Hello all,

We sell toys to two large retail chains. Both reopen our prices every year, so a line stays listed only if it is cheap to make and comes back rarely. For next season they want a six-legged remote-control robot in the form of a small astronaut. It should walk, turn its upper body, dance to music, repeat a programmed routine and light its eyes. A one-hand remote with seven keys works it from across the room. We plan on 100,000 sets a year. Please treat it as a low-cost product throughout.

It must turn to face any way and then walk off that way. We would like at least 30 mm/s on a hard floor, a full turn of the body in 3 seconds or less, and feet that clear the 4 mm edge of a play mat. The hands should hold a 10 g accessory, and the child should be able to pose the arms.

Robot and remote share a window box of 230 mm wide, 150 mm deep and 260 mm high inside, which the chains' shelves fix. Together with their cells they should weigh no more than 500 g. Both run on AAA cells. The robot works at 4.5 V and should draw no more than 2.5 W in normal play.

It is used indoors by children of five and up, who will hold its legs while it walks and force its body round. Neither may break it. It must survive a fall from 850 mm, and anything a child can grip must stand a 70 N pull in any direction. The cell covers may open only with a tool, and their screws must stay with the covers. We will have it tested to EN 71 and IEC 62115.

How you make it, and with whom, is up to you.

Regards,
Product manager, toys

**Design reasoning**

**What the brief comes down to**

The robot has to walk wherever it faces, cheaply, and survive being held, forced and dropped. I take 0.4 kg for the robot, so its weight is about 4 N. A fall from 850 mm then brings at most 0.4 × 9.81 × 0.85 = 3.3 J. The 150 mm box depth limits the span over the legs.

**Two motors for six legs**

A servo at every hip and knee would need at least twelve drives, which a cheap toy can't carry. Two motors in the base, one for each side's legs, could steer, but the body would need a third motor to turn, and its cables would twist at the waist.

I put both motors in the upper body. One turns the body on the base. The other turns cranks that sit in the body and work the legs through a hollow waist, so the direction of the stroke turns with the face. Cells, boards and motors are then all above the waist, and no wire crosses it. Three feet always stand while the other three move.

**From a 2 mm crank to a 10 mm step**

Each tripod has a carrier that circles with a 2 mm throw. A plate on one crank would rock like a connecting rod, so each follower hangs on two equal eccentrics and stays parallel. It ends in a disc that swivels in the carrier. A fork on the carrier rides on an upright pin, so the carrier doesn't turn with the body.

Three upper links have their ball ends in each carrier. A link rocks and slides in its hip post, 12.5 mm from the ball, and carries the leg 26 mm further out. The lower link is a plain radius arm.

- Lift: 4 × 26 / 12.5 = 8.3 mm at the knee. I expect the joints' play to take about 3.5 mm.
- Step: the foot is 35.5 mm below the ankle and the knee 14 mm above it, so 4 × 35.5 / 14 = 10 mm for a leg that points along the walk. One square to it swings only about 8.3 mm, so the mean is about 9 mm.

**Gearing for speed and turn**

Both motors are 130-size, 1 W at 9,000 rpm, or about 1.06 N mm. Stages of 8:40, 10:40 and 10:40 give 80:1 and 112 rpm at the cranks. Two steps a turn make 9 × 2 × 1.875 = 34 mm/s. The waist has a further 15:60 bevel stage, so 320:1 and 28 rpm, a full turn in 2.1 s.

Lifting the robot takes 4 × 26 / 12.5 × 2 = about 17 N mm at the cranks. The motor gives 85 N mm before losses, and I count on 45. The waist needs about 4 N × 0.2 × 16 mm = 13 N mm against a rated 80. Gears run on 2 mm steel pins. The gearbox's 31 mm spigot turns in the acetal crown wheel of the bevel stage, on a slightly conical thrust face; at 28 rpm a rolling bearing would only add cost.

**When a child holds a leg**

A rigid train would put the child's force on 0.5 module teeth. Each drive therefore has a spring-loaded ratchet one 4:1 stage before its output, where the torque is small. Both use the same spring, 2.7 N seated and 3.5 N as the teeth ride out. Flanks of 45° for walking and 55° for the waist set the difference.

Without friction they hold 3.5 × 3.55 × tan 45° = 12 N mm and 18 N mm. With friction I estimate 25 and 35, still to be tested. The walking ratchet sits before the pinion that turns both cranks, so the cranks stay in step when it slips. The motor driver limits the current, and the controller stops a motor after a second at that limit.

**Links, hips and shields**

The upper link is acetal, for low friction and a tough neck. Its shank is 6.6 × 4.6 mm and runs solid through the hip. At 60 N on one foot it sees 60 × 26 / 23.3 = 67 MPa, about its yield.

The hip posts are nylon halves, trapped by their 4 mm journals between deck and bottom plate. They have 0.4 mm of end float, because nylon grows as it takes up water. ABS shields close the pivot seats over black leg cores, and a TPE tip gives grip.

**Moulding 100,000 sets**

At this volume every plastic piece is moulded in its colour, so nothing is painted. Shells are ABS with walls of about 1.6 mm and are split so that holes across the pull lie on the seam. The mould halves can then form them without slides. Gears are acetal and nylon, the visor tinted polycarbonate, and the key mat silicone with carbon-printed pills. Cell contacts are stamped bronze.

I buy the motors, pins, screws, inserts, O-rings, switch, speaker, lamps and cells.

**Cells, boards and wires**

Three AAA cells lie across a backpack, 33.5 mm behind the waist axis, where they balance the face. Each cover hooks in at one edge. On the other, two M2.5 screws are each driven once through a 2.1 mm hole, and their 1.8 mm necks then keep them there.

The main board stands in the head. Leads rise through two 5.6 mm holes at the neck to keyed plugs, with slack so that the head can be opened. The remote sends infrared, which is cheaper than radio. The receiver looks through the visor, so with the face turned away it has only reflected light. If the range test fails there, the back of the head needs a receiver too.

**Arms posed by hand**

O-rings in shoulder and elbow give the friction. A 10 g accessory, at most 55 mm from the shoulder, needs 5 N mm; I estimate 60 N mm of hold, to be tested. The stops keep a lowered claw about 4.5 mm above a lifted shield.

**Building and opening it**

1. The gearbox is filled from one side and closed. The bevel pinion is pressed on while its shaft's far end is still free for an anvil.
2. The gearbox goes on the deck, and the torso halves close round it, the deck's flange and the shoulders.
3. Upside down, the carriers and legs go in, then the bottom plate.
4. The face goes on the neck, the plugs are fitted from behind, and the back of the head closes.

Screws hold all the main shells, so service runs in reverse.

**Check against the brief**

- Box, 230 × 150 × 260 mm: met. The robot is 184 mm high and under 140 mm over the shields at any point of the stride. The remote is 97 × 47 × 25 mm over its emitter and keys. Side by side they take 140 + 47 = 187 mm of the width.
- Mass, 500 g: not shown. The estimate of 460 g, 400 g of it the robot, leaves only 8%, so the pieces' volumes have to be summed from the model and a set weighed.
- Facing and walking any way, seven keys, AAA cells and 4.5 V: met by the layout, with no stop or wire at the waist, 5 + 2 keys and 3 × 1.5 V. One-hand use is to be tested.
- Music, programmed routine and lit eyes: speaker, controller and lamps are there; the firmware is to be tested.
- Speed, 30 mm/s: 34 calculated. Play and slip will take some, and only 1 mm of the 9 mm step can be spared. The loss has to be worked out, and the gearing quickened if it is more, then tested.
- Full turn in 3 s: 2.1 s at rated motor speed, to be tested.
- 4 mm edge: about 5 mm of lift left after play, to be tested.
- 2.5 W: about 0.5 A × 4.5 V = 2.3 W, to be tested.
- Range across a room, 10 g accessory, posed arms: to be tested.
- Held legs: missed. Before the clutch slips, one ball can take 25 × 4 / 2 = 50 N, and more near dead centre. That puts 50 × 16.4 / 12 = 68 MPa, about its yield, on the follower's acetal stem, which has to be steel.
- Forced body: the clutch should slip at 35 × 4 = 140 N mm, to be tested.
- Fall from 850 mm: missed squarely on the feet, otherwise to be tested, and the main risk. Three links yield at about 180 N, and stopping 3.3 J at that force takes 18 mm, more than the legs can give. A fall squarely on the feet bends them. The swivel discs and their single screws lie in the same path and are unproven. Each foot needs a sprung slide that gives way below 60 N until the base lands; its fit in the shield is still to be checked. A taller leg would raise the base too, so a ring under the bottom plate serves as a bumper. It reaches down from 23.6 to 12 mm above the floor, which still clears a 4 mm edge when the body sinks 4 mm between steps. How it takes the landing is to be tested. The model below still lacks the slides and the changes to links, followers and arms, and all of them hold up its release.
- 70 N pull: missed at the legs and the elbow. A leg pulled straight up or down bends its upper link at about 60 N. The shank has to be 5.4 mm high, for 70 × 26 / 32.1 = 57 MPa, and the rest of the link and the hip post worked out to match. A sideways pull at the foot twists both links with 70 × 42.5 = 2,975 N mm, for which they must be sized too. A pull straight up or down puts 70 × 26 / 12.5 = 146 N on the link's ball, up to 16.4 mm from the follower's stem. In that stem of about 12 mm³ it makes 146 × 16.4 / 12 = 200 MPa, three times what acetal bears, so the stem has to be steel, and its plate, disc and screw must hold the same moment. With the forearm square to the upper arm, a sideways pull at the claw twists the 9.4 × 5.6 mm neck, which yields at about 23 MPa × 70 mm³ / 38 mm = 42 N. A thicker neck needs a wider forearm. The claw's 4.6 mm stem is at its yield too, and bends if the pull is at the tip. For a pull there, 48 mm out, the neck needs 70 × 48 / 23 = 146 mm³, so neck, stem and forearm must all grow. Other grips are to be tested.
- Cell covers: captive screws met, opening only with a tool not shown yet and to be tested. With a single screw, I estimate that 10 N could prise a corner 30 mm from it up 2.5 mm. At 70 N that would be about 18 mm, enough to free a cell. Each cover therefore has two captive screws, 34 mm apart and 8.5 mm from the corners on that edge. At 70 N a corner lifts 18 × (8.5 / 30)³ = about 0.4 mm, and the edge midway between the screws 18 × 34³ / (16 × 30³) = about 1.6 mm. A cell needs 10.3 mm to come out. The 1.4 mm ears under the screw heads, with up to 70 × 42.5 / 34 = 88 N on one, must still be calculated. The power switch sits between the robot's two screws, and the remote's tail is 40 mm wide to take its second one.
- EN 71 and IEC 62115: to be tested.
- Low cost, few returns and 100,000 sets a year: not shown. Pieces, moulds and assembly have to be costed, and the drives run in a life test, before release.

There is no obstacle sensor. With shoulder and elbow raised far, a claw comes to rest on the ear before its stops.

design.py (build123d, millimetres) builds the pieces and their assembly, and ends with product, the parts list, where each made piece names the folder of its shop programs. Its other words: bodies: what moves as one, the first standing still; joins: how the copies of a body hold; joints: a tree, each at 0 in the pose drawn; stops: copies that meet at the end of a range; loops: pins that close a linkage; couples: gears, screws, belts and cables; cables: drawn only; order: each copy with the way it comes from, and how far; show: about six seconds of the product at work; beside: lies by the product; yearly: how many are made in a year; spec: the ratings, loads, sizes and flows of such a product; drives: what moves each axis; tools: tool points with their payload; balances: it walks, flies, swims or balances. Part 1 of 3:

FILE: design.py
"""Six-legged remote-control toy robot with its handset. It faces -y; legs are counted from the front toward +x."""

import math
from bisect import bisect
from functools import cache
from itertools import accumulate

from build123d import *


TOP, FRONT, SIDE = Plane.XY, Plane.XZ, Plane.YZ  # sketch planes: (u, v) is (x, y), (x, z), (y, z); w is z, -y, x
BOTH = (1, -1)

# Mouldings and fastenings
WALL, DRAFT, RIB_DRAFT, PIN_DRAFT, SHUT_OFF = 1.6, 1.0, 0.6, 0.55, 3.5
SCREW_D, SHORT_SCREW, LONG_SCREW = 2.3, 6, 8
PILOT, CLEAR, WELL, BOSS = 1.9, 2.5, 4.8, 4.8  # pilot hole, clearance hole, room for the head, boss
SHORT_GRIP = 1.3  # what a short screw clamps, so that two diameters of it engage
PIN_D, PIN_SEAT, PIN_RUN, PIN_PRESS = 2, 2.05, 2.15, 1.92  # steel pins and their holes
CRANK_AXLE, GEAR_AXLE, GUIDE_L = 16, 40, 36

# Legs
LEGS, LEG_PITCH = 6, 60
KNEE_Z, SPREAD = 49.5, 14  # knee above the foot; knee to ankle pin
KNEE_MID = 53.75  # height of the knees at half lift
HIP_R, BALL_R = 25.5, 13.4  # hip axes and ball ends from the waist axis
LINK_IN, LINK_OUT = 12.5, 26
LINK_W, LINK_H, SHANK_W, SHANK_H, SHANK_L = 8, 5.4, 6.6, 4.6, 8  # neck, shank and beam of an upper link each bear about 60 N on the foot
TRUNNION, TRUNNION_SEAT, KNEE_SPAN, HIP_SPAN = 3, 3.2, 13, 9.8
BALL_D, BALL_CORE, NECK_ROOT, NECK_L, NECK_TAPER, SOCKET_D = 6, 1.8, 4.55, 5, 9, 6.15
MOUTH_D, SOCKET_LIP = {1: 5.7, -1: 5.2}, 2.2  # a socket's mouth above and below its middle
HIP_GAP, HIP_CHEEK, HIP_CHEEK_R, HIP_TOP, HIP_FOOT, HIP_SLOT, HIP_SLOT_H = 3.45, 5, 5.7, 5.7, 4.7, 2.7, 3.15
JOURNAL_D, JOURNAL_L, JOURNAL_NOSE, JOURNAL_SEAT, HIP_FLOAT = 4, {1: 2.7, -1: 3}, {1: 0.4, -1: 0.9}, 4.2, 0.15  # the top and the bottom journal
SHIELD_BACK, SHIELD_WALL, SHIELD_LEAN, SHIELD_CROWN = -3.5, 1.5, 5, 3.2
SHIELD_FACE = [(-9.2, 0.2, 3.5), (9.2, 0.2, 3.5), (11.8, 20, 60), (11.8, 62), (-11.8, 62), (-11.8, 20, 60)]
SHIELD_PROFILE = [(5, -1.5), (9.8, 3.2), (13, 9.5), (15.2, 17), (16.5, 28), (15.8, 38), (13, 46.5), (8.5, 52.6), (1, 57)]  # (outward, up)
SHIELD_TOP, SHIELD_NOTCH, SEAM_Z, SEAM_W = 52.8, 3.8, 16, 0.6
BAR_W, BAR_H, BAR_Z = 11.4, 4, (20.6, 28.2)
CORE_FRONT, CORE_SCREWS = -1.8, [(s * 6.7, KNEE_Z - SPREAD / 2) for s in BOTH]
TIP_W, TIP_FROM, TIP_TO, TIP_PEG_Z, TIP_PEG = 8, 1.5, 6.5, 5, 2.6  # rubber tip inside the shield

# Carriers and base
THROW = 2  # eccentricity of the cranks: 8.5 of lift at a foot, of which the joints' play takes about 3.5
DROPS = {"upper": 0, "lower": -12.3}  # the carriers' mid heights from the knees'
CARRIER_T, CARRIER_R, CARRIER_BORE, CARRIER_SCREW_R, CARRIER_SCREW_A, CARRIER_PEG_R, CARRIER_SPIGOT = 4, 11.2, 16.4, 13.5, 90, 11.8, 0.7
DISC_D, DISC_T, DISC_FLOAT, STEM_D, STEM_FLATS = 18.6, 2, 0.14, 5.2, 4.2
GUIDE_R, GUIDE_Z, FORK_R, FORK_T, BUSH_D, BUSH_FLANGE, BUSH_FLANGE_T = 23.6, 26.1, 26.8, 2.4, 4, 6, 0.9
DECK_Z, DECK_TOP, DECK_R, FLANGE_R, FLANGE_Z, FLANGE_TOP = 60.7, 62.3, 34.6, 37, 65.7, 67.2
TAB_Z, TAB_TOP_W, TAB_END_W, TAB_A = 48.5, 12.5, 6.5, 32
POST_R, POST_A, POST_D, POST_Z = 32, 24, 5.2, 35.5
PLATE_Z, PLATE_R, PLATE_RIM_Z = 23.6, 27, 33
BUMPER_Z, BUMPER_R = 12, 22  # a ring under the bottom plate, which sinks by 4 between steps
HIP_BOSS, HIP_FUNNEL = 7.4, 0.9
HIP_SWELL = 0.25  # room under a nylon hip post, which grows as it takes up water

# Gearbox
MODULE, SHIFT, MOTOR_TEETH, PINION_TEETH, WHEEL_TEETH, WHEEL_T = 0.5, 0.3, 8, 10, 40, 2
CENTRES = MODULE * (PINION_TEETH + WHEEL_TEETH) / 2  # the play of the bores gives the backlash
MOTOR_CENTRES = MODULE * (MOTOR_TEETH + WHEEL_TEETH) / 2
CRANK_A, MOTOR_A = 17 * 180 / (PINION_TEETH + WHEEL_TEETH), 25  # whole teeth lie between the two crank meshes, so both cranks run in step
BEVEL_MODULE, BEVEL_SHIFT, BEVEL_TEETH, CROWN_TEETH, BEVEL_FACE = 0.9, 0.25, 15, 60, 4
CROWN_R, CROWN_SCREW_R, CROWN_WEB_Z = BEVEL_MODULE * CROWN_TEETH / 2, 20.3, 63.6
WAIST_D, WAIST_BORE, THRUST_D, THRUST_Z = 31, 28, 35, 65.2
CLUTCH_AT = (0, 71.7)  # axles as (y, z)
SECOND_AT = (0, CLUTCH_AT[1] + CENTRES)
FIRST_AT = (0, SECOND_AT[1] + CENTRES)
CRANK_Y, CRANK_Z = CENTRES * math.sin(math.radians(CRANK_A)), SECOND_AT[1] - CENTRES * math.cos(math.radians(CRANK_A))
CRANKS_AT = [(-CRANK_Y, CRANK_Z), (CRANK_Y, CRANK_Z)]
MOTOR_AT = {s: (-s * MOTOR_CENTRES * math.cos(math.radians(MOTOR_A)), FIRST_AT[1] + MOTOR_CENTRES * math.sin(math.radians(MOTOR_A))) for s in BOTH}  # 1 walks, -1 turns
MOTOR_D, MOTOR_FLATS, MOTOR_L = 20, 15, 25  # 130-size can
BOX_IN, BOX_OUT, BOX_BOSS, FLOAT = 17.6, 19.2, 22.6, 0.15
BOX_OUTLINE = [(-23.5, 66.8, 8), (23.5, 66.8, 8), (23.5, 96.8, 10), (15.8, 113.6, 3), (-15.8, 113.6, 3), (-23.5, 96.8, 10)]
BOX_ROOM = [(-21.9, 68, 6.5), (21.9, 68, 6.5), (21.9, 84.4, 3), (14.5, 89.4, 3), (9.8, 90.4), (9.8, 96), (-9.8, 96), (-9.8, 90.4), (-14.5, 89.4, 3), (-21.9, 84.4, 3)]
BOX_SCREWS, BOX_DOWEL = [(-19.3, 90.8), (19.3, 90.8)], (0, 110.7)
CRANK_T, ECCENTRIC_D, ECCENTRIC_PLAY, ECCENTRIC_END, FOLLOWER_X, FOLLOWER_T, FOLLOWER_EYE = 3, 7.8, 0.2, 4.5, 3.05, 2.5, 5.9
SKIRT_W, SKIRT_Z, SKIRT_GUIDE = 21.2, -16, [(6.6, 62), (15, 62), (15, 65.6), (9.2, 65.6)]  # a loaded follower leans its skirt on two ledges in the waist bore
FIRST_X, SECOND_X, SECOND_L, SPACER_L, MOTOR_PINION_X = 14.9, -10.4, 7, 0.6, 14.3  # inner faces of the wheels
FIRST_HUB, FIRST_WAIST, SECOND_WAIST = 1.8, -5, -2.5
MOTOR_TAG_R, MOTOR_TAG_PITCH, LEAD_WINDOW = 6, 6, (5.2, 9.4)  # both tags lie open in the window, and a JST PH plug (4.5 x 5.8) passes it

# Slip clutches, greased, each one 4:1 stage before its output
CLUTCH_X, CLUTCH_D, CLUTCH_DISC_T = 6.9, 9, 1.8  # the ratchets' faces: the walk's on +x, the waist's on -x
RATCHET_TEETH, RATCHET_H, RATCHET_R, GROOVE_R = 6, 0.7, 2.6, 2  # the grooves run in further than the teeth, whose ends ride out freely
WALK_FLANK, WAIST_FLANK = 45, 55  # the teeth's slopes: on the same spring the walk's clutch lets go at about 25 N mm and the waist's at about 35
CLUTCH_SPRING = dict(wire=0.4, outer=3.6, active_coils=6, free_length=7.7, fitted_length=5.3)  # 2.7 N, and 3.5 N on the tips of the teeth
CLUTCH_WASHER = (2.2, 5, 0.3)
CLUTCH_SEAT_X = CLUTCH_X + WHEEL_T + CLUTCH_SPRING["fitted_length"] + CLUTCH_WASHER[2]
WALK_PINION_L = CLUTCH_X - SECOND_X - SECOND_L - SPACER_L - 0.1  # the spring presses it on the waist's second gear, and that on the case
BEVEL_FLOOR, CLUTCH_SHAFT_L = 1.1, 35  # the shaft is pressed into the bevel pinion until it meets this floor
CLUTCH_SHAFT_X = BEVEL_FLOOR - CROWN_R
SHAFT_KNURLS = [(0.5, 6), (18.8, 21)]  # their crests keep to the wire's size, so that they pass the running bores

# Torso: rows of (z, half width, depth, fullness)
TORSO_ROWS = [(72, 37, 37, 2), (80, 35.8, 35, 2.15), (90, 33.6, 32.2, 2.35), (100, 31.6, 29, 2.6), (108, 30, 26.8, 2.9), (113, 28.4, 25, 3), (116.5, 25, 21.5, 3)]
TORSO_TOP, RIM_R, RIM_Z, RIM_TOP, LIP_R = 115.6, 39.3, 63.6, 73.4, 35
TORSO_SCREWS = [(-31.5, 79.5), (31.5, 79.5)]
WELL_NOTCH_Y, WELL_NOTCH_W = 7.5, 4  # a screw well opens sideways before its wall runs thin
RIB_X, RIB_T, RIB_Z, PEG_D = 19.65, 1.1, (80.8, 100.1), 4.6  # the ribs that hold the gearbox by its four pegs and pass under the motors' shafts
NECK_SCREWS, NECK_LUG, WIRE_X, WIRE_HOLE = [(-11.5, 123), (11.5, 123)], 8, 21.5, 5.6
VEST = [(-27.5, 70), (27.5, 70), (27, 88, 30), (22.5, 101, 20), (26, 113.5), (-26, 113.5), (-22.5, 101, 20), (-27, 88, 30)]
CHEST_PLATE = [(-4.2, 97.8, 2), (4.2, 97.8, 2), (8.2, 111, 1), (-8.2, 111, 1)]
CHEST_FRAME = [(-6.6, 94.6, 4.5), (6.6, 94.6, 4.5), (12, 112.5), (-12, 112.5)]
CHEST_COLLAR = [(-8.4, 91.6, 9), (8.4, 91.6, 9), (15.8, 112.9), (-15.8, 112.9)]
CHEST_PEGS, CHEST_CLASP = [(0, 101), (0, 108)], (22.5, 78.5)
PACK_W, PACK_BACK, PACK_Z, PACK_RIBS_Z = 55, 41, (67, 113.6), (99, 103, 107)  # backpack
SWITCH_AT, SWITCH_Y, SWITCH_HOLES, SWITCH_TRAVEL = (0, 71.6), 34, 15, 3  # between the door's screws

# Battery bays for AAA cells (IEC R03, 10.5 x 44.5)
CELL_D, CELL_L, CELL_PITCH, CELL_W, CRADLE_U = 10.3, 44.3, 11, -7.5, 16
BAY_L, BAY_DEPTH, BAY_BACK, LEDGE, HOOK_U, EAR_U, EAR_V, EAR_SEAT = 49.6, 13, 14.4, 0.9, 11, 17, 3.7, -3.4
DOOR_RIB_L, DOOR_RIB_T, DOOR_RIB_W, EDGE_RIB_W, EDGE_RIB_IN = 46, 1.1, -5.2, -4.2, 0.85  # a door's ribs between the cells and along the screw's edge
CONTACT_T, CONTACT_W, TAG_W, TAG_L, TAG_BEND = 0.38, 9.6, 2.4, 4.4, 0.8  # every contact's tags pass through the floor and are folded flat behind it
EAR_T, EAR_HOLE, DOOR_SCREW_D, DOOR_SCREW_L, DOOR_NECK, DOOR_THREAD_L = 1.4, 2.1, 2.5, 8, 1.8, 3.2  # a door's hole is smaller than its screw's thread, and keeps it by the neck
INSERT_D, INSERT_L, INSERT_BOSS = 3.5, 4, 6.8
INSERT_W = EAR_SEAT + EAR_T - DOOR_SCREW_L + DOOR_THREAD_L  # sunk, so that the undone thread has room under the door
INSERT_END = INSERT_W - INSERT_L - 2.2  # the closed end of its boss
DIMPLE_D, DIMPLE_H, KEEPER_GAP, KEEPER_T = 2.4, 0.6, 0.1, 1.1  # a plus pip of 0.8 reaches the dimple; the flat end of a reversed cell stops on the keepers
CELL_SPRING = dict(wire=0.5, outer=5.6, active_coils=3.5, free_length=7.2, fitted_length=3.9)
PACK_BAY = Plane((0, PACK_BACK, 92.9), (-1, 0, 0), (0, 1, 0))
HANDSET_BAY = Plane((0, 34.5, 0), (0, 1, 0), (0, 0, -1))

# Head: rows of (x, bottom, top, depth in front, depth behind, fullness at the chin, at the brow)
HEAD_ROWS = [(0, 115.9, 180, 50, 33, 4.2, 2.9), (15, 116.1, 179.4, 49, 32, 4.2, 2.9), (25, 117, 177.4, 46.5, 30, 4, 2.9), (31, 119.5, 174, 43, 27.5, 3.5, 2.8),
             (35.5, 123, 168, 33, 23.5, 2.7, 2.4), (38.6, 127.5, 161.5, 17, 17, 2, 2)]
HEAD_SEAM, HEAD_SIDE, FACE_Z = 7, 38.2, 140
VISOR_BACK, VISOR = -17, [(-30, 114, 14), (30, 114, 14), (30, 195), (-30, 195)]
CREST, CREST_FRONT, CREST_BACK = [(-15.5, 170), (15.5, 170), (12.3, 184.4, 3), (-12.3, 184.4, 3)], -12, 24
CREST_PANEL = [(-10.4, 179.6), (10.4, 179.6), (9.8, 182.4, 1.4), (-9.8, 182.4, 1.4)]
VENTS_A, VENTS_R = (129, 138, 147), (20, 27)
TEMPLE_X, TEMPLE_Z = 33.6, 166.6  # the corner of the notch behind each fin
HEAD_SCREWS, FOOT_X, FOOT_Z = [(-24, 166), (24, 166)], 14.5, 115.95
VISOR_SCREWS = [(-21, 126), (21, 126), (-12, 168.5), (12, 168.5)]
EYES = [(-17.5, 147), (-11, 141.7), (11, 141.7), (17.5, 147)]
BAFFLE, BAFFLE_T = [(-28, 120.2, 10), (28, 120.2, 10), (28, 168, 6), (13, 174.6, 20), (-13, 174.6, 20), (-28, 168, 6)], 1.4
BOARD_T = 1.2
EYE_BOARD, EYE_BOARD_Z, EYE_BOARD_Y, EYE_SCREWS, RECEIVER_AT = (44, 24), 148, -25.6, [(-16, 155.5), (16, 155.5)], (0, 154)
MAIN_BOARD, MAIN_BOARD_Z, MAIN_BOARD_Y, MAIN_SCREWS = (46, 32), 146, -9, [(-19.5, 146), (19.5, 146)]
SPEAKER_D, SPEAKER_RIM, SPEAKER_Z, SPEAKER_Y, SPEAKER_SCREW = 28, 2.2, 148, 32.5, 16.8
EAR_Z, EAR_R, EAR_H, EAR_CAP_R, EAR_STEM, EAR_KEY_R, FIN_A = 144.5, 18, 7.6, 11.3, 5, 12.5, 20
FIN = [(10, -7.2), (35, -3.6, 2), (35, 3.6, 2), (10, 7.2)]
FIN_H, WASHER_D, WASHER_T = 6.2, 8, 0.8
EAR_GROOVE = WALL + 0.15  # between an ear and its washer, which is screwed tight on the cap's stem
LED_PITCH, LED_HOLE = 2.54, 0.9

# Arms
SHOULDER_X, SHOULDER_Z, SHOULDER_BOSS, SHOULDER_D, SHOULDER_WALL = 36.4, 98, 18, 7.4, 3.6
PAULDRON = [(-11, -9.5, 4), (10, -9.5, 4), (12, 2, 9), (7, 11.5, 8), (-7, 11.5, 8), (-12, 2, 9)]
PAULDRON_H, PAULDRON_BEVEL = 9.8, 2.8
ARM, ARM_IN, ARM_OUT = [(-5.2, -16.8, 0.5), (5.2, -16.8, 0.5), (6.6, -8.5), (-6.6, -8.5)], 3.4, 11.8
ARM_L, ARM_A, ARM_MID, EYE_R, EYE_T, EYE_NECK_W = 23.4, 220, 8.1, 5.6, 5.6, 9.4  # angles from +y toward +z
FOREARM_L, FOREARM_A, FOREARM_T, FOREARM_SCREW = 27.3, 159, 5.7, 11.5
ELBOW_D, ELBOW_END, ELBOW_RING_SEAT, LUG_R, LUG_A = 5, 4.5, 8.7, 4.5, 22
CLAW_AT, CLAW_D, CLAW_BORE, CLAW_W, CLAW_GAP = 38, 21, 13, 10.4, 7
CLAW_STEM_T, CLAW_STEM = 4.6, [(22.8, -3.6), (24.8, -3.6), (24.8, -2.6), (28.6, -2.6), (28.6, 2.6), (24.8, 2.6), (24.8, 3.6), (22.8, 3.6)]
SHOULDER_RANGE, ELBOW_RANGE = (-60, 15), (-30, 5)  # on both lower stops together a claw still passes over a lifted leg
STOP_D, STOP_LUG_R, STOP_T, STOP_KEY, STOP_KEY_L = 10.6, 7.1, 4.3, 4.8, 2.9
STOP_A = 180 - sum(SHOULDER_RANGE) / 2

# Handset, nose toward +y
HANDSET_AT, HANDSET_TURN = (108, -22, 0), -7
HANDSET = [(-20.2, 0, 4), (20.2, 0, 4), (20.8, 35), (23.4, 63.5, 9), (12, 96, 4), (-12, 96, 4), (-23.4, 63.5, 9), (-20.8, 35)]  # the tail has room for a door screw
HANDSET_FACE = [(-14.8, 2.5, 3), (14.8, 2.5, 3), (14.8, 35), (20.4, 63.5, 7), (10, 93.5, 3), (-10, 93.5, 3), (-20.4, 63.5, 7), (-14.8, 35)]
HANDSET_TOP, HANDSET_LEAN = 22.6, 3
HANDSET_SCREWS, HANDSET_PEGS = [(0, 5.2), (-16, 67), (16, 67)], [(-9.6, 56), (9.2, 74)]
KEY_PITCH, KEY_TOP = 10.2, 24.8
KEYS = [(0, 37.6 + i * KEY_PITCH, 13 - i / 2, 7.6) for i in range(5)] + [(s * 5.4, 25.5, 8.6, 10) for s in BOTH]  # x, y, width, length
KEY_BOARD, KEY_BOARD_Z, MAT_T, MAT_Y = [(-12, 16, 1), (12, 16, 1), (12, 80, 1), (8, 91.2, 1), (-8, 91.2, 1), (-12, 80, 1)], 16.6, 1.4, (17.5, 84)
WEB_T, WEB_W, PILL_D, KEY_TRAVEL = 0.3, 0.8, 4, 0.5  # a key closes at about 2 N
AIR_W, AIR_H = 1, 0.3  # channels under the mat, by which the air leaves a pressed key
LAMP_Y, EMITTER_Y, EMITTER_LEADS_Y = 86.6, 91.8, 89.6


# ---------------------------------------------------------------- sketch and feature helpers
def tan(degrees):
    return math.tan(math.radians(degrees))


def polar(r, degrees, about=(0, 0)):
    return about[0] + r * math.cos(math.radians(degrees)), about[1] + r * math.sin(math.radians(degrees))


def around(r, first, count):
    """Places round the waist axis, counted from the front."""
    return [polar(r, first - 90 + k * 360 / count) for k in range(count)]


def rect(u0, u1, v0, v1, r=0):
    return [(u0, v0, r), (u1, v0, r), (u1, v1, r), (u0, v1, r)]


def centred(at, width, height, r=0):
    return rect(at[0] - width / 2, at[0] + width / 2, at[1] - height / 2, at[1] + height / 2, r)


def turned(points, degrees, to=(0, 0)):
    """An outline turned about the origin, then moved."""
    return [(*polar(math.hypot(*p[:2]), math.degrees(math.atan2(p[1], p[0])) + degrees, to), *p[2:]) for p in points]


def sector(r, start, end, about=(0, 0)):
    """A wedge that covers the circle of radius r between two angles."""
    return [about, *(polar(r * 1.2, start + (end - start) * k / 3, about) for k in range(4))]


def outline(points, inset=0.0):
    """The closed wire through points (u, v) or (u, v, corner radius), set in by inset."""
    spots = [Vector(p[0], p[1]) for p in points]
    hand = math.copysign(1, sum(a.cross(b).Z for a, b in zip(spots, spots[1:] + spots[:1])))
    corners = []
    for k, p in enumerate(spots):
        a, b = (p - spots[k - 1]).normalized(), (spots[(k + 1) % len(spots)] - p).normalized()
        p = p + Vector(-a.Y - b.Y, a.X + b.X) * (hand * inset / (1 + a.dot(b)))
        if len(points[k]) > 2 and points[k][2]:
            r = max(points[k][2] - inset * math.copysign(1, hand * a.cross(b).Z), 0.2)
            half = math.acos(a.dot(b)) / 2
            corners.append((p - a * r * math.tan(half), p + (b - a).normalized() * r * (1 / math.cos(half) - 1), p + b * r * math.tan(half)))
        else:
            corners.append((p,))
    edges = []
    for corner, following in zip(corners, corners[1:] + corners[:1]):
        if len(corner) == 3:
            edges.append(Edge.make_three_point_arc(*corner))
        edges.append(Edge.make_line(corner[-1], following[0]))
    return Wire(edges)


def prism(points, w0, w1, on=TOP, draft=DRAFT, inset=0.0):
    """An outline, true to size at w0, drawn to w1 and narrowing by draft (widening if negative)."""
    start = on.offset(w0).location * outline(points, inset)
    if not draft:
        return Solid.extrude(Face(start), on.z_dir * (w1 - w0))
    return Solid.make_loft([start, on.offset(w1).location * outline(points, inset + abs(w1 - w0) * tan(draft))], ruled=True)


def cone(d, w0, w1, at=(0, 0), on=TOP, draft=DRAFT):
    """A round feature, d across at w0, drawn to w1 and narrowing by draft (widening if negative)."""
    plane, h = Plane(on.from_local_coords((*at, w0)), on.x_dir, on.z_dir * math.copysign(1, w1 - w0)), abs(w1 - w0)
    return Solid.make_cone(d / 2, d / 2 - h * tan(draft), h, plane) if draft else Solid.make_cylinder(d / 2, h, plane)


def pad(points, w0, w1, **how):
    add(prism(points, w0, w1, **how))


def pocket(points, w0, w1, **how):
    add(prism(points, w0, w1, **how), mode=Mode.SUBTRACT)


def post(d, w0, w1, places=((0, 0),), **how):
    add([cone(d, w0, w1, at, **how) for at in places])


def bore(d, w0, w1, places=((0, 0),), draft=0, **how):
    add([cone(d, w0, w1, at, draft=draft, **how) for at in places], mode=Mode.SUBTRACT)


def pilot(w0, w1, places=((0, 0),), **how):
    """The hole for a thread-forming screw, with its mouth at w0."""
    bore(PILOT, w0, w1, places, draft=PIN_DRAFT, **how)


def lead_in(d, w, way, places=((0, 0),), size=0.3, **how):
    """A chamfer at the mouth of a hole that runs from w along way."""
    bore(d + 2 * size, w, w + way * (size + 0.1), places, draft=45, **how)


def lathe(points, on=TOP):
    """An outline in (radius, w), revolved."""
    return on.location * Solid.revolve(Face(FRONT.location * outline(points)), 360, Axis.Z)


def beyond(w, way, on=TOP):
    """All that lies past w."""
    return prism(centred((0, 0), 600, 600), w, w + way * 300, on=on, draft=0)


def teeth(count, shift, module=MODULE, addendum=0.9):
    """A 20 degree involute gear outline with a tooth on +u, thinned for moulded backlash."""
    pitch, alpha = module * count / 2, math.radians(20)
    base, tip, root = pitch * math.cos(alpha), pitch + module * (addendum + shift), pitch - module * (1.25 - shift)
    involute = lambda a: math.tan(a) - a
    half = lambda r: math.degrees((math.pi / 2 + 2 * shift * math.tan(alpha) - 0.06) / count + involute(alpha) - involute(math.acos(base / max(r, base))))
    low, edges = max(base, root), []
    for k in range(count):
        at = lambda r, hand, k=k: polar(r, 360 * k / count + hand * half(r))
        for hand in (-1, 1):
            edges.append(Edge.make_three_point_arc(at(low, hand), at((low + tip) / 2, hand), at(tip, hand)))
            if root < low:
                edges.append(Edge.make_line(at(root, hand), at(low, hand)))
        edges += [Edge.make_line(at(tip, -1), at(tip, 1)), Edge.make_line(at(root, 1), at(root, -1, k + 1))]
    return Wire(edges)


def spur(count, shift, w0, w1, addendum=0.9):
    add(Solid.extrude(Pos(0, 0, w0) * Face(teeth(count, shift, addendum=addendum)), (0, 0, w1 - w0)))


# ---------------------------------------------------------------- sculpted skins
def arch(low, peak, high, depth, fullness, place):
    """A section open to the seam: from low over (peak, depth) to high, leaning in by the draft. place(across, out) puts it in space."""
    fine = []
    for k in range(401):
        t = k * math.pi / 400
        reach, n = (low - peak, fullness[0]) if k < 200 else (high - peak, fullness[1])
        rise = math.sin(t) ** (2 / n) if 0 < k < 400 else 0
        fine.append(Vector(place(peak + (reach - math.copysign(tan(1.5) * depth * rise, reach)) * abs(math.cos(t)) ** (2 / n), depth * rise)))
    run = [0, *accumulate((b - a).length for a, b in zip(fine, fine[1:]))]
    spots = [(bisect(run, s := run[-1] * k / 14) - 1, s) for k in range(1, 14)]
    points = [fine[0], *(fine[i] + (fine[i + 1] - fine[i]) * ((s - run[i]) / (run[i + 1] - run[i])) for i, s in spots), fine[-1]]
    ways = [(Vector(place(tan(1.5), way)) - Vector(place(0, 0))).normalized() * (run[-1] / 14) for way in BOTH]
    return Wire([Edge.make_spline(points, ways, parameters=list(range(15)), scale=False), Edge.make_line(fine[-1], fine[0])])


def even(rows, sizes, count):
    """Rows at even steps, on curves that pass through the given ones and never overshoot them."""
    steps = [math.hypot(b[0] - a[0], max(abs(v - u) for u, v in zip(a[1:sizes], b[1:sizes]))) for a, b in zip(rows, rows[1:])]
    rates = [[(v - u) / h for u, v in zip(a, b)] for a, b, h in zip(rows, rows[1:], steps)]
    slopes = [rates[0], *([2 * p * q / (p + q) if p * q > 0 else 0 for p, q in zip(a, b)] for a, b in zip(rates, rates[1:])), rates[-1]]
    out = []
    for i in range(count):
        s, k = i * sum(steps) / (count - 1), 0
        while k < len(steps) - 1 and s > steps[k]:
            s, k = s - steps[k], k + 1
        t, h = s / steps[k], steps[k]
        out.append([(1 + 2 * t) * (1 - t) ** 2 * a + t * (1 - t) ** 2 * h * p + t * t * (3 - 2 * t) * b + t * t * (t - 1) * h * q for a, b, p, q in zip(rows[k], rows[k + 1], slopes[k], slopes[k + 1])])
    return out


@cache
def head_skin(side, inset=0.0):
    """The front (side -1) or rear half of the head, set in by inset; it runs a little past the seam."""
    past, narrow = 0.5 + inset / 4, 1 - inset / HEAD_SIDE
    rows = [(-r[0], *r[1:]) for r in HEAD_ROWS[:0:-1]] + HEAD_ROWS
    sections = [arch(low + inset, FACE_Z if side < 0 else EAR_Z, high - inset, (front if side < 0 else back) + past - inset, (chin, brow) if side < 0 else (min(chin, 2.7), min(brow, 2.7)),
                     lambda across, out: (x * narrow, HEAD_SEAM + side * (out - past), across)) for x, low, high, front, back, chin, brow in even(rows, 5, 21)]
    flats = [(s * (HEAD_SIDE - inset - (reach * tan(RIB_DRAFT))), HEAD_SEAM + side * reach) for s, reach in ((1, -5), (1, 60), (-1, 60), (-1, -5))]
    return Solid.make_loft(sections) & prism(flats, 100, 200, draft=0)


@cache
def torso_skin(side, inset=0.0):
    """The front (side -1) or rear half of the torso above its rim."""
    past, bottom, top = 0.5 + inset / 4, TORSO_ROWS[0][0], TORSO_ROWS[-1][0]
    sections = [arch(inset - wide, 0, wide - inset, deep + past - inset, (n, n), lambda across, out: (across, side * (out - past), z - inset * (0.5 + 0.5 * (z - bottom) / (top - bottom))))
                for z, wide, deep, n in even(TORSO_ROWS, 3, 14)]
    roof = [(side * reach, z) for reach, z in ((-5, 60), (45, 60), (45, TORSO_TOP - inset - 45 * tan(RIB_DRAFT)), (-5, TORSO_TOP - inset + 5 * tan(RIB_DRAFT)))]
    return Solid.make_loft(sections) & prism(roof, -50, 50, on=SIDE, draft=0)


@cache
def shield_skin(inset=0.0):
    """A leg shield's crowned face, run back past its open side."""
    spots = [Vector(*p) for p in SHIELD_PROFILE]
    ways = [(spots[min(k + 1, len(spots) - 1)] - spots[max(k - 1, 0)]).normalized() for k in range(len(spots))]
    sections = []
    for x, fall in ((-13, SHIELD_CROWN), (0, 0), (13, SHIELD_CROWN)):
        face = [Vector(x, -p.X + t.Y * (inset + fall), p.Y + t.X * (inset + fall)) for p, t in zip(spots, ways)]
        back = [face[-1], Vector(x, 9, face[-1].Z + 1), Vector(x, 9, face[0].Z - 3), face[0]]
        sections.append(Wire([Edge.make_spline(face, parameters=[p.Y for p in spots]), *(Edge.make_line(a, b) for a, b in zip(back, back[1:]))]))
    return Solid.make_loft(sections) & prism(SHIELD_FACE, SHIELD_BACK - inset, 18, on=FRONT, draft=SHIELD_LEAN, inset=inset - inset * tan(SHIELD_LEAN))


# ---------------------------------------------------------------- legs
SHIELD_HEEL = [(-0.8, -1), (6, -1), (6, 9), (3.6, 6.2), (2, 2.6, 4)]
SHIELD_MOUTH = [(-SHIELD_NOTCH, SHIELD_TOP), (6, SHIELD_TOP - 0.4), (6, 63), (-SHIELD_NOTCH, 63)]
PIVOTS = [(0, KNEE_Z), (0, KNEE_Z - SPREAD)]


@cache
def make_shield():
    with BuildPart() as shield:
        add(shield_skin())
        with BuildPart(mode=Mode.PRIVATE) as room:
            add(shield_skin(SHIELD_WALL))
            for s in BOTH:  # ribs that carry the front halves of the pivot seats
                pocket(rect(s * (LINK_W / 2 + 0.5), s * (LINK_W / 2 + 1.7), KNEE_Z - SPREAD - 3.2, 57), 0, 18, on=FRONT, draft=-RIB_DRAFT)
            for x, z in CORE_SCREWS:
                pocket(rect(x - math.copysign(SCREW_D, x), 2 * x, z - SCREW_D, z + SCREW_D, 1), CORE_FRONT, 18, on=FRONT, draft=-RIB_DRAFT)
        add(room.part, mode=Mode.SUBTRACT)
        bore(TRUNNION_SEAT, -7, 7, PIVOTS, on=SIDE)
        pilot(CORE_FRONT, 10.4, CORE_SCREWS, on=FRONT)
        add(prism(centred((0, 0), 40, 60), SEAM_Z - SEAM_W / 2, SEAM_Z + SEAM_W / 2, draft=0) - shield_skin(0.3), mode=Mode.SUBTRACT)  # seam line
        for z in BAR_Z:
            pocket(centred((0, z), BAR_W + 0.3, BAR_H + 0.3), 8, 18, on=FRONT, draft=0)
        pocket(SHIELD_MOUTH, -15, 15, on=SIDE, draft=0)
        pocket(SHIELD_HEEL, -15, 15, on=SIDE, draft=0)
        pocket(centred((0, 0), TIP_W + 0.2, 8), TIP_TO + 0.1, -5, on=FRONT, draft=-SHUT_OFF)  # notch for the foot tip
    return shield.part


@cache
def make_leg_core():
    back, low, high = SHIELD_BACK + 0.2, BAR_Z[0] - BAR_H / 2, BAR_Z[1] + BAR_H / 2
    with BuildPart() as core:
        pad([(-7, 2.9, 1.5), (7, 2.9, 1.5), (9.9, 20, 40), (9.9, SHIELD_TOP - 0.6, 1), (-9.9, SHIELD_TOP - 0.6, 1), (-9.9, 20, 40)], back, CORE_FRONT, on=FRONT, draft=SHIELD_LEAN)
        add(prism(rect(-6.6, 6.6, low - 0.8, high + 0.3, 0.6), CORE_FRONT, 18, on=FRONT, draft=RIB_DRAFT) & shield_skin(SHIELD_WALL + 0.2))  # tower behind the two bars
        for z in BAR_Z:
            add(prism(centred((0, z), BAR_W, BAR_H), 12, 18, on=FRONT, draft=0) & shield_skin(0.4))
        pocket(rect(-5.2, 5.2, low + 0.6, high - 1.1, 0.5), back, 12.3, on=FRONT, draft=RIB_DRAFT)
        for s in BOTH:  # rear halves of the pivot seats
            for _, z in PIVOTS:
                pad(rect(s * (LINK_W / 2 + 0.3), s * 8.2, z - 2.7, z + 2.6), CORE_FRONT, 0, on=FRONT, draft=0)
        bore(TRUNNION_SEAT, -KNEE_SPAN / 2 - 0.2, KNEE_SPAN / 2 + 0.2, PIVOTS, on=SIDE)
        pocket(rect(-LINK_W / 2 - 0.3, LINK_W / 2 + 0.3, KNEE_Z - 5.5, 60), -5, 1, on=FRONT, draft=0)
        pocket(rect(-HIP_SPAN / 2 - 0.15, HIP_SPAN / 2 + 0.15, high + 0.35, KNEE_Z - SPREAD + 3.7), -5, 1, on=FRONT, draft=0)  # the lower link's hip trunnions pass it
        bore(CLEAR, -5, 0, CORE_SCREWS, on=FRONT)
        post(4, CORE_FRONT, TIP_FROM, [(0, TIP_PEG_Z)], on=FRONT)  # peg for the foot tip
        post(TIP_PEG, TIP_FROM, TIP_TO - 0.3, [(0, TIP_PEG_Z)], on=FRONT, draft=RIB_DRAFT)
    return core.part


@cache
def make_foot_tip():
    with BuildPart() as tip:
        with BuildSketch(FRONT.offset(TIP_FROM)):
            add(Face(outline(rect(-TIP_W / 2, TIP_W / 2, 0, TIP_PEG_Z + 2.8, 2))))
            with Locations((0, TIP_PEG_Z)):
                Circle(TIP_PEG / 2 - 0.1, mode=Mode.SUBTRACT)
        extrude(amount=TIP_TO - TIP_FROM)
        chamfer([e for f in tip.faces().filter_by(Axis.Y) for e in f.outer_wire().edges()], 0.7)
    return tip.part


def link_beam():
    """The outer part that both links share: from the hip trunnions at the origin to the trunnions in the leg."""
    for s in BOTH:
        pad([(-SHANK_W / 2, 0), (-SHANK_W / 2, -SHANK_L - 1), (SHANK_W / 2, -SHANK_L - 1), (SHANK_W / 2, 0)], 0, s * SHANK_H / 2)
        pad([(-SHANK_W / 2, -SHANK_L), (-LINK_W / 2, -SHANK_L - 1.5), (-LINK_W / 2, -LINK_OUT), (LINK_W / 2, -LINK_OUT), (LINK_W / 2, -SHANK_L - 1.5), (SHANK_W / 2, -SHANK_L)], 0, s * LINK_H / 2, draft=0)
    post(LINK_H, -LINK_W / 2, LINK_W / 2, [(-LINK_OUT, 0)], on=SIDE, draft=0)
    post(TRUNNION, -KNEE_SPAN / 2, KNEE_SPAN / 2, [(-LINK_OUT, 0)], on=SIDE, draft=0)
    post(TRUNNION, -HIP_SPAN / 2, HIP_SPAN / 2, on=SIDE, draft=0)
    for s in BOTH:
        for k in range(3):
            pocket(centred((0, -SHANK_L - 4.4 - 5.8 * k), LINK_W - 3.4, 4.6, 0.5), s * LINK_H / 2, s * 0.7)


@cache
def make_upper_link():
    root = LINK_IN - NECK_L
    with BuildPart() as link:
        link_beam()
        for s in BOTH:
            pad([(-SHANK_W / 2, -1), (SHANK_W / 2, -1), (SHANK_W / 2, 4), (2.5, root), (-2.5, root), (-SHANK_W / 2, 4)], 0, s * SHANK_H / 2)
        post(NECK_ROOT, 0.2 - root, -LINK_IN, on=FRONT, draft=NECK_TAPER)
        with Locations((0, LINK_IN, 0)):
            Sphere(BALL_D / 2, rotation=(0, 0, 90))
        for s in BOTH:  # cores the ball out
            bore(BALL_CORE, 0, s * BALL_D / 2, [(0, LINK_IN)], draft=-DRAFT)
    return link.part


@cache
def make_lower_link():
    with BuildPart() as link:
        link_beam()
        post(SHANK_H, 0.05 - SHANK_W / 2, SHANK_W / 2 - 0.05, on=SIDE, draft=0)
    return link.part


@cache
def make_hip_half():
    # Two of these, face to face, make a hip post; the origin is the middle of the upper link's slot
    low, middle = -SPREAD - HIP_FOOT, -SPREAD / 2
    with BuildPart() as hip:
        side = [(2.6, HIP_TOP), (HIP_CHEEK_R, 2.4, 2), (HIP_CHEEK_R, -2.4, 2), (3.2, -5.5), (3.2, low + 2), (2.6, low)]
        pad([(-p[0], *p[1:]) for p in side[::-1]] + side, HIP_GAP, HIP_CHEEK, on=SIDE, draft=0)
        roof = [(-2.2, HIP_TOP), (-2.2, HIP_TOP - 0.75), (0, HIP_TOP - 1.8, 1.5), (2.2, HIP_TOP - 0.75), (2.2, HIP_TOP)]  # the upper link rocks under it
        for block in (roof, rect(-3.2, 3.2, middle - 1.9, middle + 1.3), rect(-2.6, 2.6, low, low + 1.5)):
            pad(block, 0, HIP_GAP, on=SIDE, draft=0)
        for z, way in ((HIP_TOP, 1), (low, -1)):
            r, end, nose = JOURNAL_D / 2, z + way * JOURNAL_L[way], JOURNAL_NOSE[way]
            add(lathe([(0, z), (r, z), (r, end - way * nose), (r - nose, end), (0, end)]) & beyond(0, 1, SIDE))
        with BuildSketch(SIDE):
            SlotCenterToCenter(2 * HIP_SLOT, HIP_SLOT_H)
            with Locations((0, -SPREAD)):
                Circle(TRUNNION_SEAT / 2)
        extrude(amount=HIP_CHEEK, mode=Mode.SUBTRACT)
        pad([polar(0.85, 60 * k, (1.5, middle - 0.3)) for k in range(6)], 0, -2, on=SIDE, draft=0)  # six-sided peg: its edges crush in the other half's round hole
        bore(1.5, 0, 2.4, [(-1.5, middle - 0.3)], on=SIDE)
        lead_in(1.5, 0, 1, [(-1.5, middle - 0.3)], size=0.2, on=SIDE)
    return hip.part


# ---------------------------------------------------------------- carriers
CARRIER_SCREWS, CARRIER_PEGS = around(CARRIER_SCREW_R, CARRIER_SCREW_A, 3), around(CARRIER_PEG_R, LEG_PITCH, 3)


def carrier_half(way):
    """The ring with half of the disc's groove and half of each ball socket."""
    post(2 * CARRIER_R, 0, way * CARRIER_T)
    post(7.2, 0, way * CARRIER_T, CARRIER_SCREWS)
    post(4.2, 0, way * CARRIER_T, CARRIER_PEGS)
    for k in range(3):
        pad(turned(rect(-4.6, 4.6, -BALL_R - SOCKET_LIP, -9, 0.6), 120 * k), 0, way * CARRIER_T)
    bore(CARRIER_BORE, way * CARRIER_T, 0, draft=DRAFT)
    bore(DISC_D + 0.2, 0, way * (DISC_T + DISC_FLOAT) / 2)
    with Locations(*around(BALL_R, 0, 3)):
        Sphere(SOCKET_D / 2, rotation=(0, 0, 45), mode=Mode.SUBTRACT)
    throat = BALL_R + math.sqrt(SOCKET_D**2 - MOUTH_D[way] ** 2) / 2 - 0.05
    for k in range(3):  # mouths in which the links' necks swing
        bore(MOUTH_D[way], throat, BALL_R + SOCKET_LIP + 0.2, on=FRONT.rotated((0, 0, 120 * k)), draft=-38)


@cache
def make_carrier():
    with BuildPart() as carrier:
        carrier_half(1)
        fork = [(-2.6, -CARRIER_SCREW_R - 1), (-3.7, 5 - GUIDE_R), (-3.7, -FORK_R, 0.6), (3.7, -FORK_R, 0.6), (3.7, 5 - GUIDE_R), (2.6, -CARRIER_SCREW_R - 1)]
        pad(turned(fork, CARRIER_SCREW_A), 0, FORK_T, draft=0)  # rides in the guide bush, so that the carrier can't turn with the body
        pocket(turned(rect(-BUSH_D / 2 - 0.1, BUSH_D / 2 + 0.1, -GUIDE_R - 6, BUSH_D / 2 + THROW + 0.5 - GUIDE_R, 2), CARRIER_SCREW_A), -1, 4, draft=0)
        post(BOSS - 0.8, 0, -CARRIER_SPIGOT, CARRIER_SCREWS, draft=5)
        pilot(-CARRIER_SPIGOT, 5, CARRIER_SCREWS)
        post(1.6, 0, -1.8, CARRIER_PEGS, draft=2)
    return carrier.part


@cache
def make_carrier_cap():
    with BuildPart() as cap:
        carrier_half(-1)
        bore(BOSS - 0.6, 0, -CARRIER_SPIGOT, CARRIER_SCREWS)
        bore(WELL, -CARRIER_SPIGOT - SHORT_GRIP, -CARRIER_T, CARRIER_SCREWS, draft=-DRAFT)
        bore(CLEAR, 0, -CARRIER_T, CARRIER_SCREWS)
        bore(1.7, 0, -CARRIER_T, CARRIER_PEGS, draft=-DRAFT)
    return cap.part


@cache
def make_guide_bush():
    """Slides up and down a guide pin; the carrier's fork lies between its flanges, from z = 0."""
    low, high = -0.1, FORK_T + 0.1
    with BuildPart() as bush:
        post(BUSH_D, low, high, draft=0)
        post(BUSH_FLANGE, low, low - BUSH_FLANGE_T, draft=0)
        post(BUSH_FLANGE, high, high + BUSH_FLANGE_T, draft=0)
        bore(PIN_RUN, -2, 5)
        lead_in(PIN_RUN, low - BUSH_FLANGE_T, 1, size=0.5)
        lead_in(PIN_RUN, high + BUSH_FLANGE_T, -1, size=0.5)
    return bush.part


def stem(at, w0, w1, play=0.0):
    """The followers' stem: round with two flats."""
    return cone(STEM_D + play, w0, w1, at, draft=0) & prism(centred(at, STEM_FLATS + play, 10), w0, w1, draft=0)


@cache
def make_swivel_disc():
    with BuildPart() as disc:
        post(DISC_D, -DISC_T / 2, DISC_T / 2, draft=0)
        pad(centred((FOLLOWER_X + 0.1, 0), STEM_FLATS + 2.4, STEM_D + 2.4, 2.4), DISC_T / 2, DISC_T / 2 + 2.2)
        add(stem((FOLLOWER_X, 0), DISC_T / 2, 4, 0.12), mode=Mode.SUBTRACT)
        pocket(centred((-FOLLOWER_X, 0), STEM_FLATS + 0.6, STEM_D + 4 * THROW + 0.8, 2.3), -2, 4, draft=0)  # the other follower's stem passes here
        bore(CLEAR, -2, 2, [(FOLLOWER_X, 0)])
    return disc.part


def stem_end(level):
    return KNEE_MID + DROPS[level] + DISC_T / 2 - CRANK_Z


def follower(level):
    """A plate that hangs on two eccentrics and circles without tilting; the origin lies midway between its eyes."""
    end = stem_end(level)
    with BuildPart() as plate:
        with BuildSketch(SIDE):
            with Locations((-CRANK_Y, 0), (CRANK_Y, 0)):
                Circle(FOLLOWER_EYE)
            flank = [(SKIRT_W / 2, SKIRT_Z), (SKIRT_W / 2, -7.5), (CRANK_Y + 2, -5), (CRANK_Y, 2)]
            Polygon(*((-y, z) for y, z in flank[::-1]), *flank, align=None)
            with Locations((0, SECOND_AT[1] - CRANK_Z)):
                Circle(3.6 + THROW, mode=Mode.SUBTRACT)
            with Locations((0, CLUTCH_AT[1] - CRANK_Z)):
                Circle(PIN_D / 2 + THROW + 0.4, mode=Mode.SUBTRACT)
            with Locations((-CRANK_Y, 0)):
                Circle((ECCENTRIC_D + ECCENTRIC_PLAY) / 2, mode=Mode.SUBTRACT)
            with Locations((CRANK_Y, 0)):
                SlotOverall(ECCENTRIC_D + 0.6, ECCENTRIC_D + ECCENTRIC_PLAY, mode=Mode.SUBTRACT)
        extrude(amount=FOLLOWER_T / 2, both=True)
        add(stem((0, 0), -13.5, end))
        pilot(end, end + 7)
    return plate.part


@cache
def make_short_follower():
    return follower("upper")


@cache
def make_long_follower():
    return follower("lower")


# ---------------------------------------------------------------- base
def level_of(leg):
    return "upper" if leg % 2 else "lower"


def hip_z(level):
    """Height of the upper link's slot: on the line from the knee to the ball at half lift."""
    return KNEE_MID + DROPS[level] * LINK_OUT / (LINK_IN + LINK_OUT)


def hip_seats(level):
    """Heights of the faces between which a hip post stands: the deck's and the bottom plate's."""
    return hip_z(level) + HIP_TOP + HIP_FLOAT / 2, hip_z(level) - SPREAD - HIP_FOOT - HIP_FLOAT / 2 - HIP_SWELL


HIPS = {level: around(HIP_R, LEG_PITCH * k, 3) for k, level in enumerate(("lower", "upper"))}
POSTS, GUIDES, CROWN_SCREWS = around(POST_R, POST_A, 3), around(GUIDE_R, CARRIER_SCREW_A, 2), around(CROWN_SCREW_R, 0, 3)


@cache
def make_deck():
    inner = DECK_R - WALL
    with BuildPart() as deck:
        add(lathe([(THRUST_D / 2 + 0.4, DECK_Z), (DECK_R, DECK_Z), (DECK_R + 0.1, FLANGE_Z), (FLANGE_R, FLANGE_Z), (FLANGE_R, FLANGE_TOP), (inner + 0.1, FLANGE_TOP), (inner, DECK_TOP, 0.8), (THRUST_D / 2 + 0.4, DECK_TOP)]))
        skirt = lathe([(inner, DECK_Z), (inner + 0.15, TAB_Z), (DECK_R - 0.2, TAB_Z), (DECK_R, DECK_Z)])
        for k in range(LEGS):
            tab = [(-TAB_TOP_W / 2, DECK_Z + 1), (-TAB_END_W / 2, TAB_Z + 0.2, 1), (TAB_END_W / 2, TAB_Z + 0.2, 1), (TAB_TOP_W / 2, DECK_Z + 1)]
            add(skirt & prism(tab, 25, 40, on=FRONT.rotated((0, 0, TAB_A + LEG_PITCH * k)), draft=0))
        post(POST_D, DECK_Z, POST_Z, POSTS, draft=RIB_DRAFT)
        post(BOSS, DECK_Z, 57, CROWN_SCREWS)
        post(4.4, DECK_Z, DECK_Z - 1.4, GUIDES)
        for level, places in HIPS.items():
            seat = hip_seats(level)[0]
            post(HIP_BOSS, seat, DECK_Z, places, draft=-RIB_DRAFT)
            bore(JOURNAL_SEAT, seat, seat + 3, places)
            bore(JOURNAL_SEAT, seat + 3, DECK_TOP + 1, places, draft=-DRAFT)
            lead_in(JOURNAL_SEAT, seat, 1, places)
        bore(2.4, DECK_TOP, POST_Z + 9.5, around(POST_R - 0.5, POST_A, 3), draft=RIB_DRAFT)
        pilot(POST_Z, POST_Z + 8, POSTS)
        pilot(DECK_TOP, 56, CROWN_SCREWS)
        bore(PIN_SEAT, 58, DECK_TOP, GUIDES)
        lead_in(PIN_SEAT, DECK_Z - 1.4, 1, GUIDES)
    return deck.part


@cache
def make_bottom_plate():
    top = PLATE_Z + WALL
    with BuildPart() as plate:
        post(2 * PLATE_R, PLATE_Z, top, draft=0)
        add(lathe([(BUMPER_R - WALL, top - 0.2), (BUMPER_R, top - 0.2), (BUMPER_R - 0.2, BUMPER_Z, 0.4), (BUMPER_R - WALL + 0.2, BUMPER_Z, 0.4)]))  # bumper
        rim = lathe([(PLATE_R - WALL, top), (PLATE_R, top), (PLATE_R - 0.15, PLATE_RIM_Z), (PLATE_R - WALL + 0.15, PLATE_RIM_Z)])
        for k in range(LEGS):
            add(rim & prism(centred((0, 0), 12.4, 2 * PLATE_RIM_Z + 10), 20, 30, on=FRONT.rotated((0, 0, LEG_PITCH * (k + 0.5))), draft=0) & prism(turned(rect(-6, 6, -30, -20), LEG_PITCH * (k + 0.5)), top, 40, draft=2))
        for k in range(3):
            pad(turned(rect(-3.6, 3.6, -POST_R, -22), POST_A + 120 * k), PLATE_Z, top, draft=0)
            pad(turned(rect(-0.7, 0.7, -POST_R, -PLATE_R + 0.8), POST_A + 120 * k), top, PLATE_RIM_Z - 0.5, draft=RIB_DRAFT)
        post(8, PLATE_Z, POST_Z + 1.8, POSTS)
        post(4.8, top, PLATE_RIM_Z + 1, GUIDES)
        for level, places in HIPS.items():
            seat = hip_seats(level)[1]
            post(HIP_BOSS + 0.2, PLATE_Z, seat, places, draft=RIB_DRAFT)
            bore(JOURNAL_SEAT, seat, seat - 3, places)
            bore(JOURNAL_SEAT, seat - 3, PLATE_Z - 1, places, draft=-DRAFT)
            lead_in(JOURNAL_SEAT, seat, -1, places, size=HIP_FUNNEL)  # with the journal's nose, it catches a post that stands 1.9 off
        bore(POST_D - 0.35, POST_Z, POST_Z + 2, POSTS, draft=-3)
        bore(WELL, POST_Z - 1.5, PLATE_Z, POSTS, draft=-DRAFT)
        bore(CLEAR, POST_Z - 2, POST_Z, POSTS)
        bore(PIN_SEAT, GUIDE_Z - 0.1, PLATE_RIM_Z + 1, GUIDES)
        lead_in(PIN_SEAT, PLATE_RIM_Z + 1, -1, GUIDES, size=0.7)
        lead_in(POST_D - 0.15, POST_Z + 1.8, -1, POSTS, size=0.6)
    return plate.part


def thrust(r):
    """A point on the waist's thrust face, a flat cone that centres the body."""
    return r, THRUST_Z + (r - WAIST_D / 2) * tan(4)


@cache
def make_crown_wheel():
    # Fixed to the deck: the waist's journal and thrust face, and the teeth that the bevel pinion runs round
    apex, pitch, inner = CLUTCH_AT[1], BEVEL_MODULE * BEVEL_TEETH / 2, CROWN_R - BEVEL_FACE
    tip = lambda r: apex - (pitch - BEVEL_MODULE * (1 - BEVEL_SHIFT)) * r / CROWN_R
    gap = BEVEL_MODULE * (math.pi / 4 + BEVEL_SHIFT * tan(20)) + 0.06
    section = [(s * (gap + rise * tan(20)), rise - pitch) for s, rise in ((-1, -1.3), (1, -1.3), (1, 1.1), (-1, 1.1))]
    with BuildPart() as crown:
        hub, seat = THRUST_D / 2 + 0.3, WAIST_D / 2 + 0.12
        add(lathe([(seat + 0.1, DECK_Z + 0.2), (hub - 0.3, DECK_Z + 0.2), (hub, DECK_Z + 0.5), (hub, DECK_TOP), (CROWN_R, DECK_TOP), (CROWN_R - 0.05, tip(CROWN_R)), (inner, tip(inner)), (inner - 0.1, CROWN_WEB_Z), (hub, CROWN_WEB_Z),
                   thrust(hub), thrust(seat + 0.3), (seat, THRUST_Z - 0.3), (seat, DECK_TOP)]))
        space = Solid.make_loft([Plane((0, 0, apex), (1, 0, 0), (0, -1, 0)).offset(r).location * outline([(u * r / CROWN_R, v * r / CROWN_R) for u, v in section]) for r in (inner - 0.3, CROWN_R + 0.1)], ruled=True)
        add([Rot(0, 0, 360 * k / CROWN_TEETH) * space for k in range(CROWN_TEETH)], mode=Mode.SUBTRACT)
        bore(CLEAR, DECK_TOP, THRUST_Z, CROWN_SCREWS)
    return crown.part


# ---------------------------------------------------------------- gearbox
AXLES = {at: (-length / 2, length / 2) for length, places in ((CRANK_AXLE, CRANKS_AT), (GEAR_AXLE, (SECOND_AT, FIRST_AT))) for at in places}  # their two ends


def motor_angle(which):
    """The way that a motor's outer flat faces, from +y toward +z."""
    return 180 - MOTOR_A if which > 0 else MOTOR_A

def gearbox_half(s):
    """s = 1: the half on +x, over the walking gears; s = -1: over the waist gears."""
    how = dict(on=SIDE, draft=RIB_DRAFT)
    with BuildPart() as half:
        pad(BOX_OUTLINE, 0, s * BOX_OUT, **how)
        add(lathe([(0, DECK_TOP - 0.6), (WAIST_D / 2 - 0.4, DECK_TOP - 0.6), (WAIST_D / 2, DECK_TOP - 0.2), thrust(WAIST_D / 2), thrust(THRUST_D / 2), (THRUST_D / 2, 67.6), (0, 67.6)]) & beyond(0, s, SIDE))
        pocket(BOX_ROOM, 0, s * BOX_IN, **how)
        bore(MODULE * WHEEL_TEETH + 1.8, 0, s * BOX_IN, [FIRST_AT], **how)
        for which, at in MOTOR_AT.items():
            add(cone(MOTOR_D + 0.45, 0, s * BOX_IN, at, **how) & prism(turned(centred((0, 0), MOTOR_FLATS + 0.45, 30), motor_angle(which), at), 0, s * BOX_IN, **how), mode=Mode.SUBTRACT)
            post(3.4, s * (MOTOR_L / 2 + 0.1), s * BOX_IN, [polar(8.8, motor_angle(which) + turn, at) for turn in (90, -90)], on=SIDE, draft=-RIB_DRAFT)  # stops for the can
        bore(WAIST_BORE, 60, 69)
        inner_ends = {**dict.fromkeys(CRANKS_AT, ECCENTRIC_END + FLOAT), SECOND_AT: CLUTCH_SEAT_X + 0.05 if s > 0 else WHEEL_T + FLOAT - SECOND_X, FIRST_AT: FIRST_X + WHEEL_T + FLOAT,
                      CLUTCH_AT: ECCENTRIC_END + 0.2 if s > 0 else CLUTCH_SEAT_X + 0.05}
        for side in BOTH:  # ribs that flank the follower and carry the crank's boss down to the floor
            for rib in (rect(side * (CRANK_Y + 1.2), side * (CRANK_Y + 6.4), CRANK_Z - 0.6, CRANK_Z + 0.6), rect(side * (CRANK_Y + 0.4), side * (CRANK_Y + 1.6), BOX_ROOM[0][1] - 0.1, CRANK_Z)):
                pad(rib, s * (ECCENTRIC_END + FLOAT), s * BOX_IN, on=SIDE, draft=-RIB_DRAFT)
            ledge = prism([(side * y, z) for y, z in SKIRT_GUIDE], s * (FOLLOWER_X + FOLLOWER_T / 2 + FLOAT), s * BOX_IN, on=SIDE, draft=-DRAFT)
            add(ledge & cone(WAIST_BORE + 0.8, 60, 69, draft=0))
        bore(7.6, s * ECCENTRIC_END, s * (ECCENTRIC_END + 0.8), CRANKS_AT, on=SIDE)  # the cranks' gate marks pass here
        for at, end in inner_ends.items():
            post(3.7, s * end, s * BOX_IN, [at], on=SIDE, draft=-0.75)
        post(PEG_D, s * BOX_OUT, s * BOX_BOSS, [SECOND_AT, FIRST_AT], **how)
        for at, ends in {**AXLES, CLUTCH_AT: (CLUTCH_SHAFT_X, CLUTCH_SHAFT_X + CLUTCH_SHAFT_L)}.items():
            floor = abs(ends[s > 0]) + FLOAT
            bore(PIN_RUN if at == CLUTCH_AT else PIN_SEAT, s * min(floor, BOX_BOSS - 2), s * (inner_ends[at] - 0.1), [at], on=SIDE, draft=-0.75)
            if floor < BOX_IN:  # cored from outside
                bore(1.8, s * (floor + 1.2), s * BOX_BOSS, [at], on=SIDE, draft=-RIB_DRAFT)
        for at, end in inner_ends.items():
            lead_in(PIN_SEAT, s * end, s, [at], size=0.25, on=SIDE)
        bore(6.2, s * 15, s * BOX_BOSS, [MOTOR_AT[s]], on=SIDE)  # the motor's shaft end, and room for its pinion to float
        pocket(turned(centred((MOTOR_TAG_R - 1.2, 0), *LEAD_WINDOW, 1), motor_angle(-s), MOTOR_AT[-s]), s * 15, s * BOX_BOSS, on=SIDE, draft=0)  # the other motor's leads are soldered on through it
        bore(2.4, s * 4, s * BOX_OUT, [BOX_DOWEL], on=SIDE, draft=-RIB_DRAFT)
        if s > 0:
            bore(WELL, 1.5, BOX_OUT, BOX_SCREWS, on=SIDE, draft=-RIB_DRAFT)
            bore(CLEAR, 0, 2, BOX_SCREWS, on=SIDE)
            bore(2.5, 0, 2.6, [BOX_DOWEL], on=SIDE)
        else:
            pilot(0, -7, BOX_SCREWS, on=SIDE)
            bore(3.4, -7, -BOX_OUT, BOX_SCREWS, on=SIDE, draft=-RIB_DRAFT)
            post(2.4, 0, 2.2, [BOX_DOWEL], on=SIDE, draft=2)
    return half.part


@cache
def make_gearbox_lid():
    return gearbox_half(1)


@cache
def make_gearbox_case():
    return gearbox_half(-1)


def running_bore(waist, *ends):
    """A gear's bore: two drafted core pins meet at its narrowest place."""
    for end in ends:
        bore(PIN_RUN, waist, end, draft=-PIN_DRAFT)


def wheel_web(w0, w1, hub):
    """Recesses both faces of a wheel between its hub and its rim."""
    for face, way in ((w0, 1), (w1, -1)):
        add(cone(MODULE * WHEEL_TEETH - 4.4, face, face + way * 0.35, draft=20) - cone(hub, face, face + way * 0.35, draft=-20), mode=Mode.SUBTRACT)


@cache
def make_motor_pinion():
    with BuildPart() as pinion:
        spur(MOTOR_TEETH, SHIFT, 0, 3)
        bore(PIN_PRESS, 0, 3)
        lead_in(PIN_PRESS, 0, 1, size=0.15)
    return pinion.part


@cache
def make_first_gear():
    """The wheel stands on z = 0, and its pinion and a spacer reach down to the middle of the gearbox."""
    with BuildPart() as gear:
        spur(WHEEL_TEETH, -SHIFT, 0, WHEEL_T, addendum=1)
        post(6.5, 0, -FIRST_HUB)
        spur(PINION_TEETH, SHIFT, -FIRST_HUB, 4.8 - FIRST_X)
        post(4, 4.8 - FIRST_X, 0.1 - FIRST_X)
        wheel_web(0, WHEEL_T, 7.4)
        running_bore(FIRST_WAIST, -FIRST_X, 4)
    return gear.part
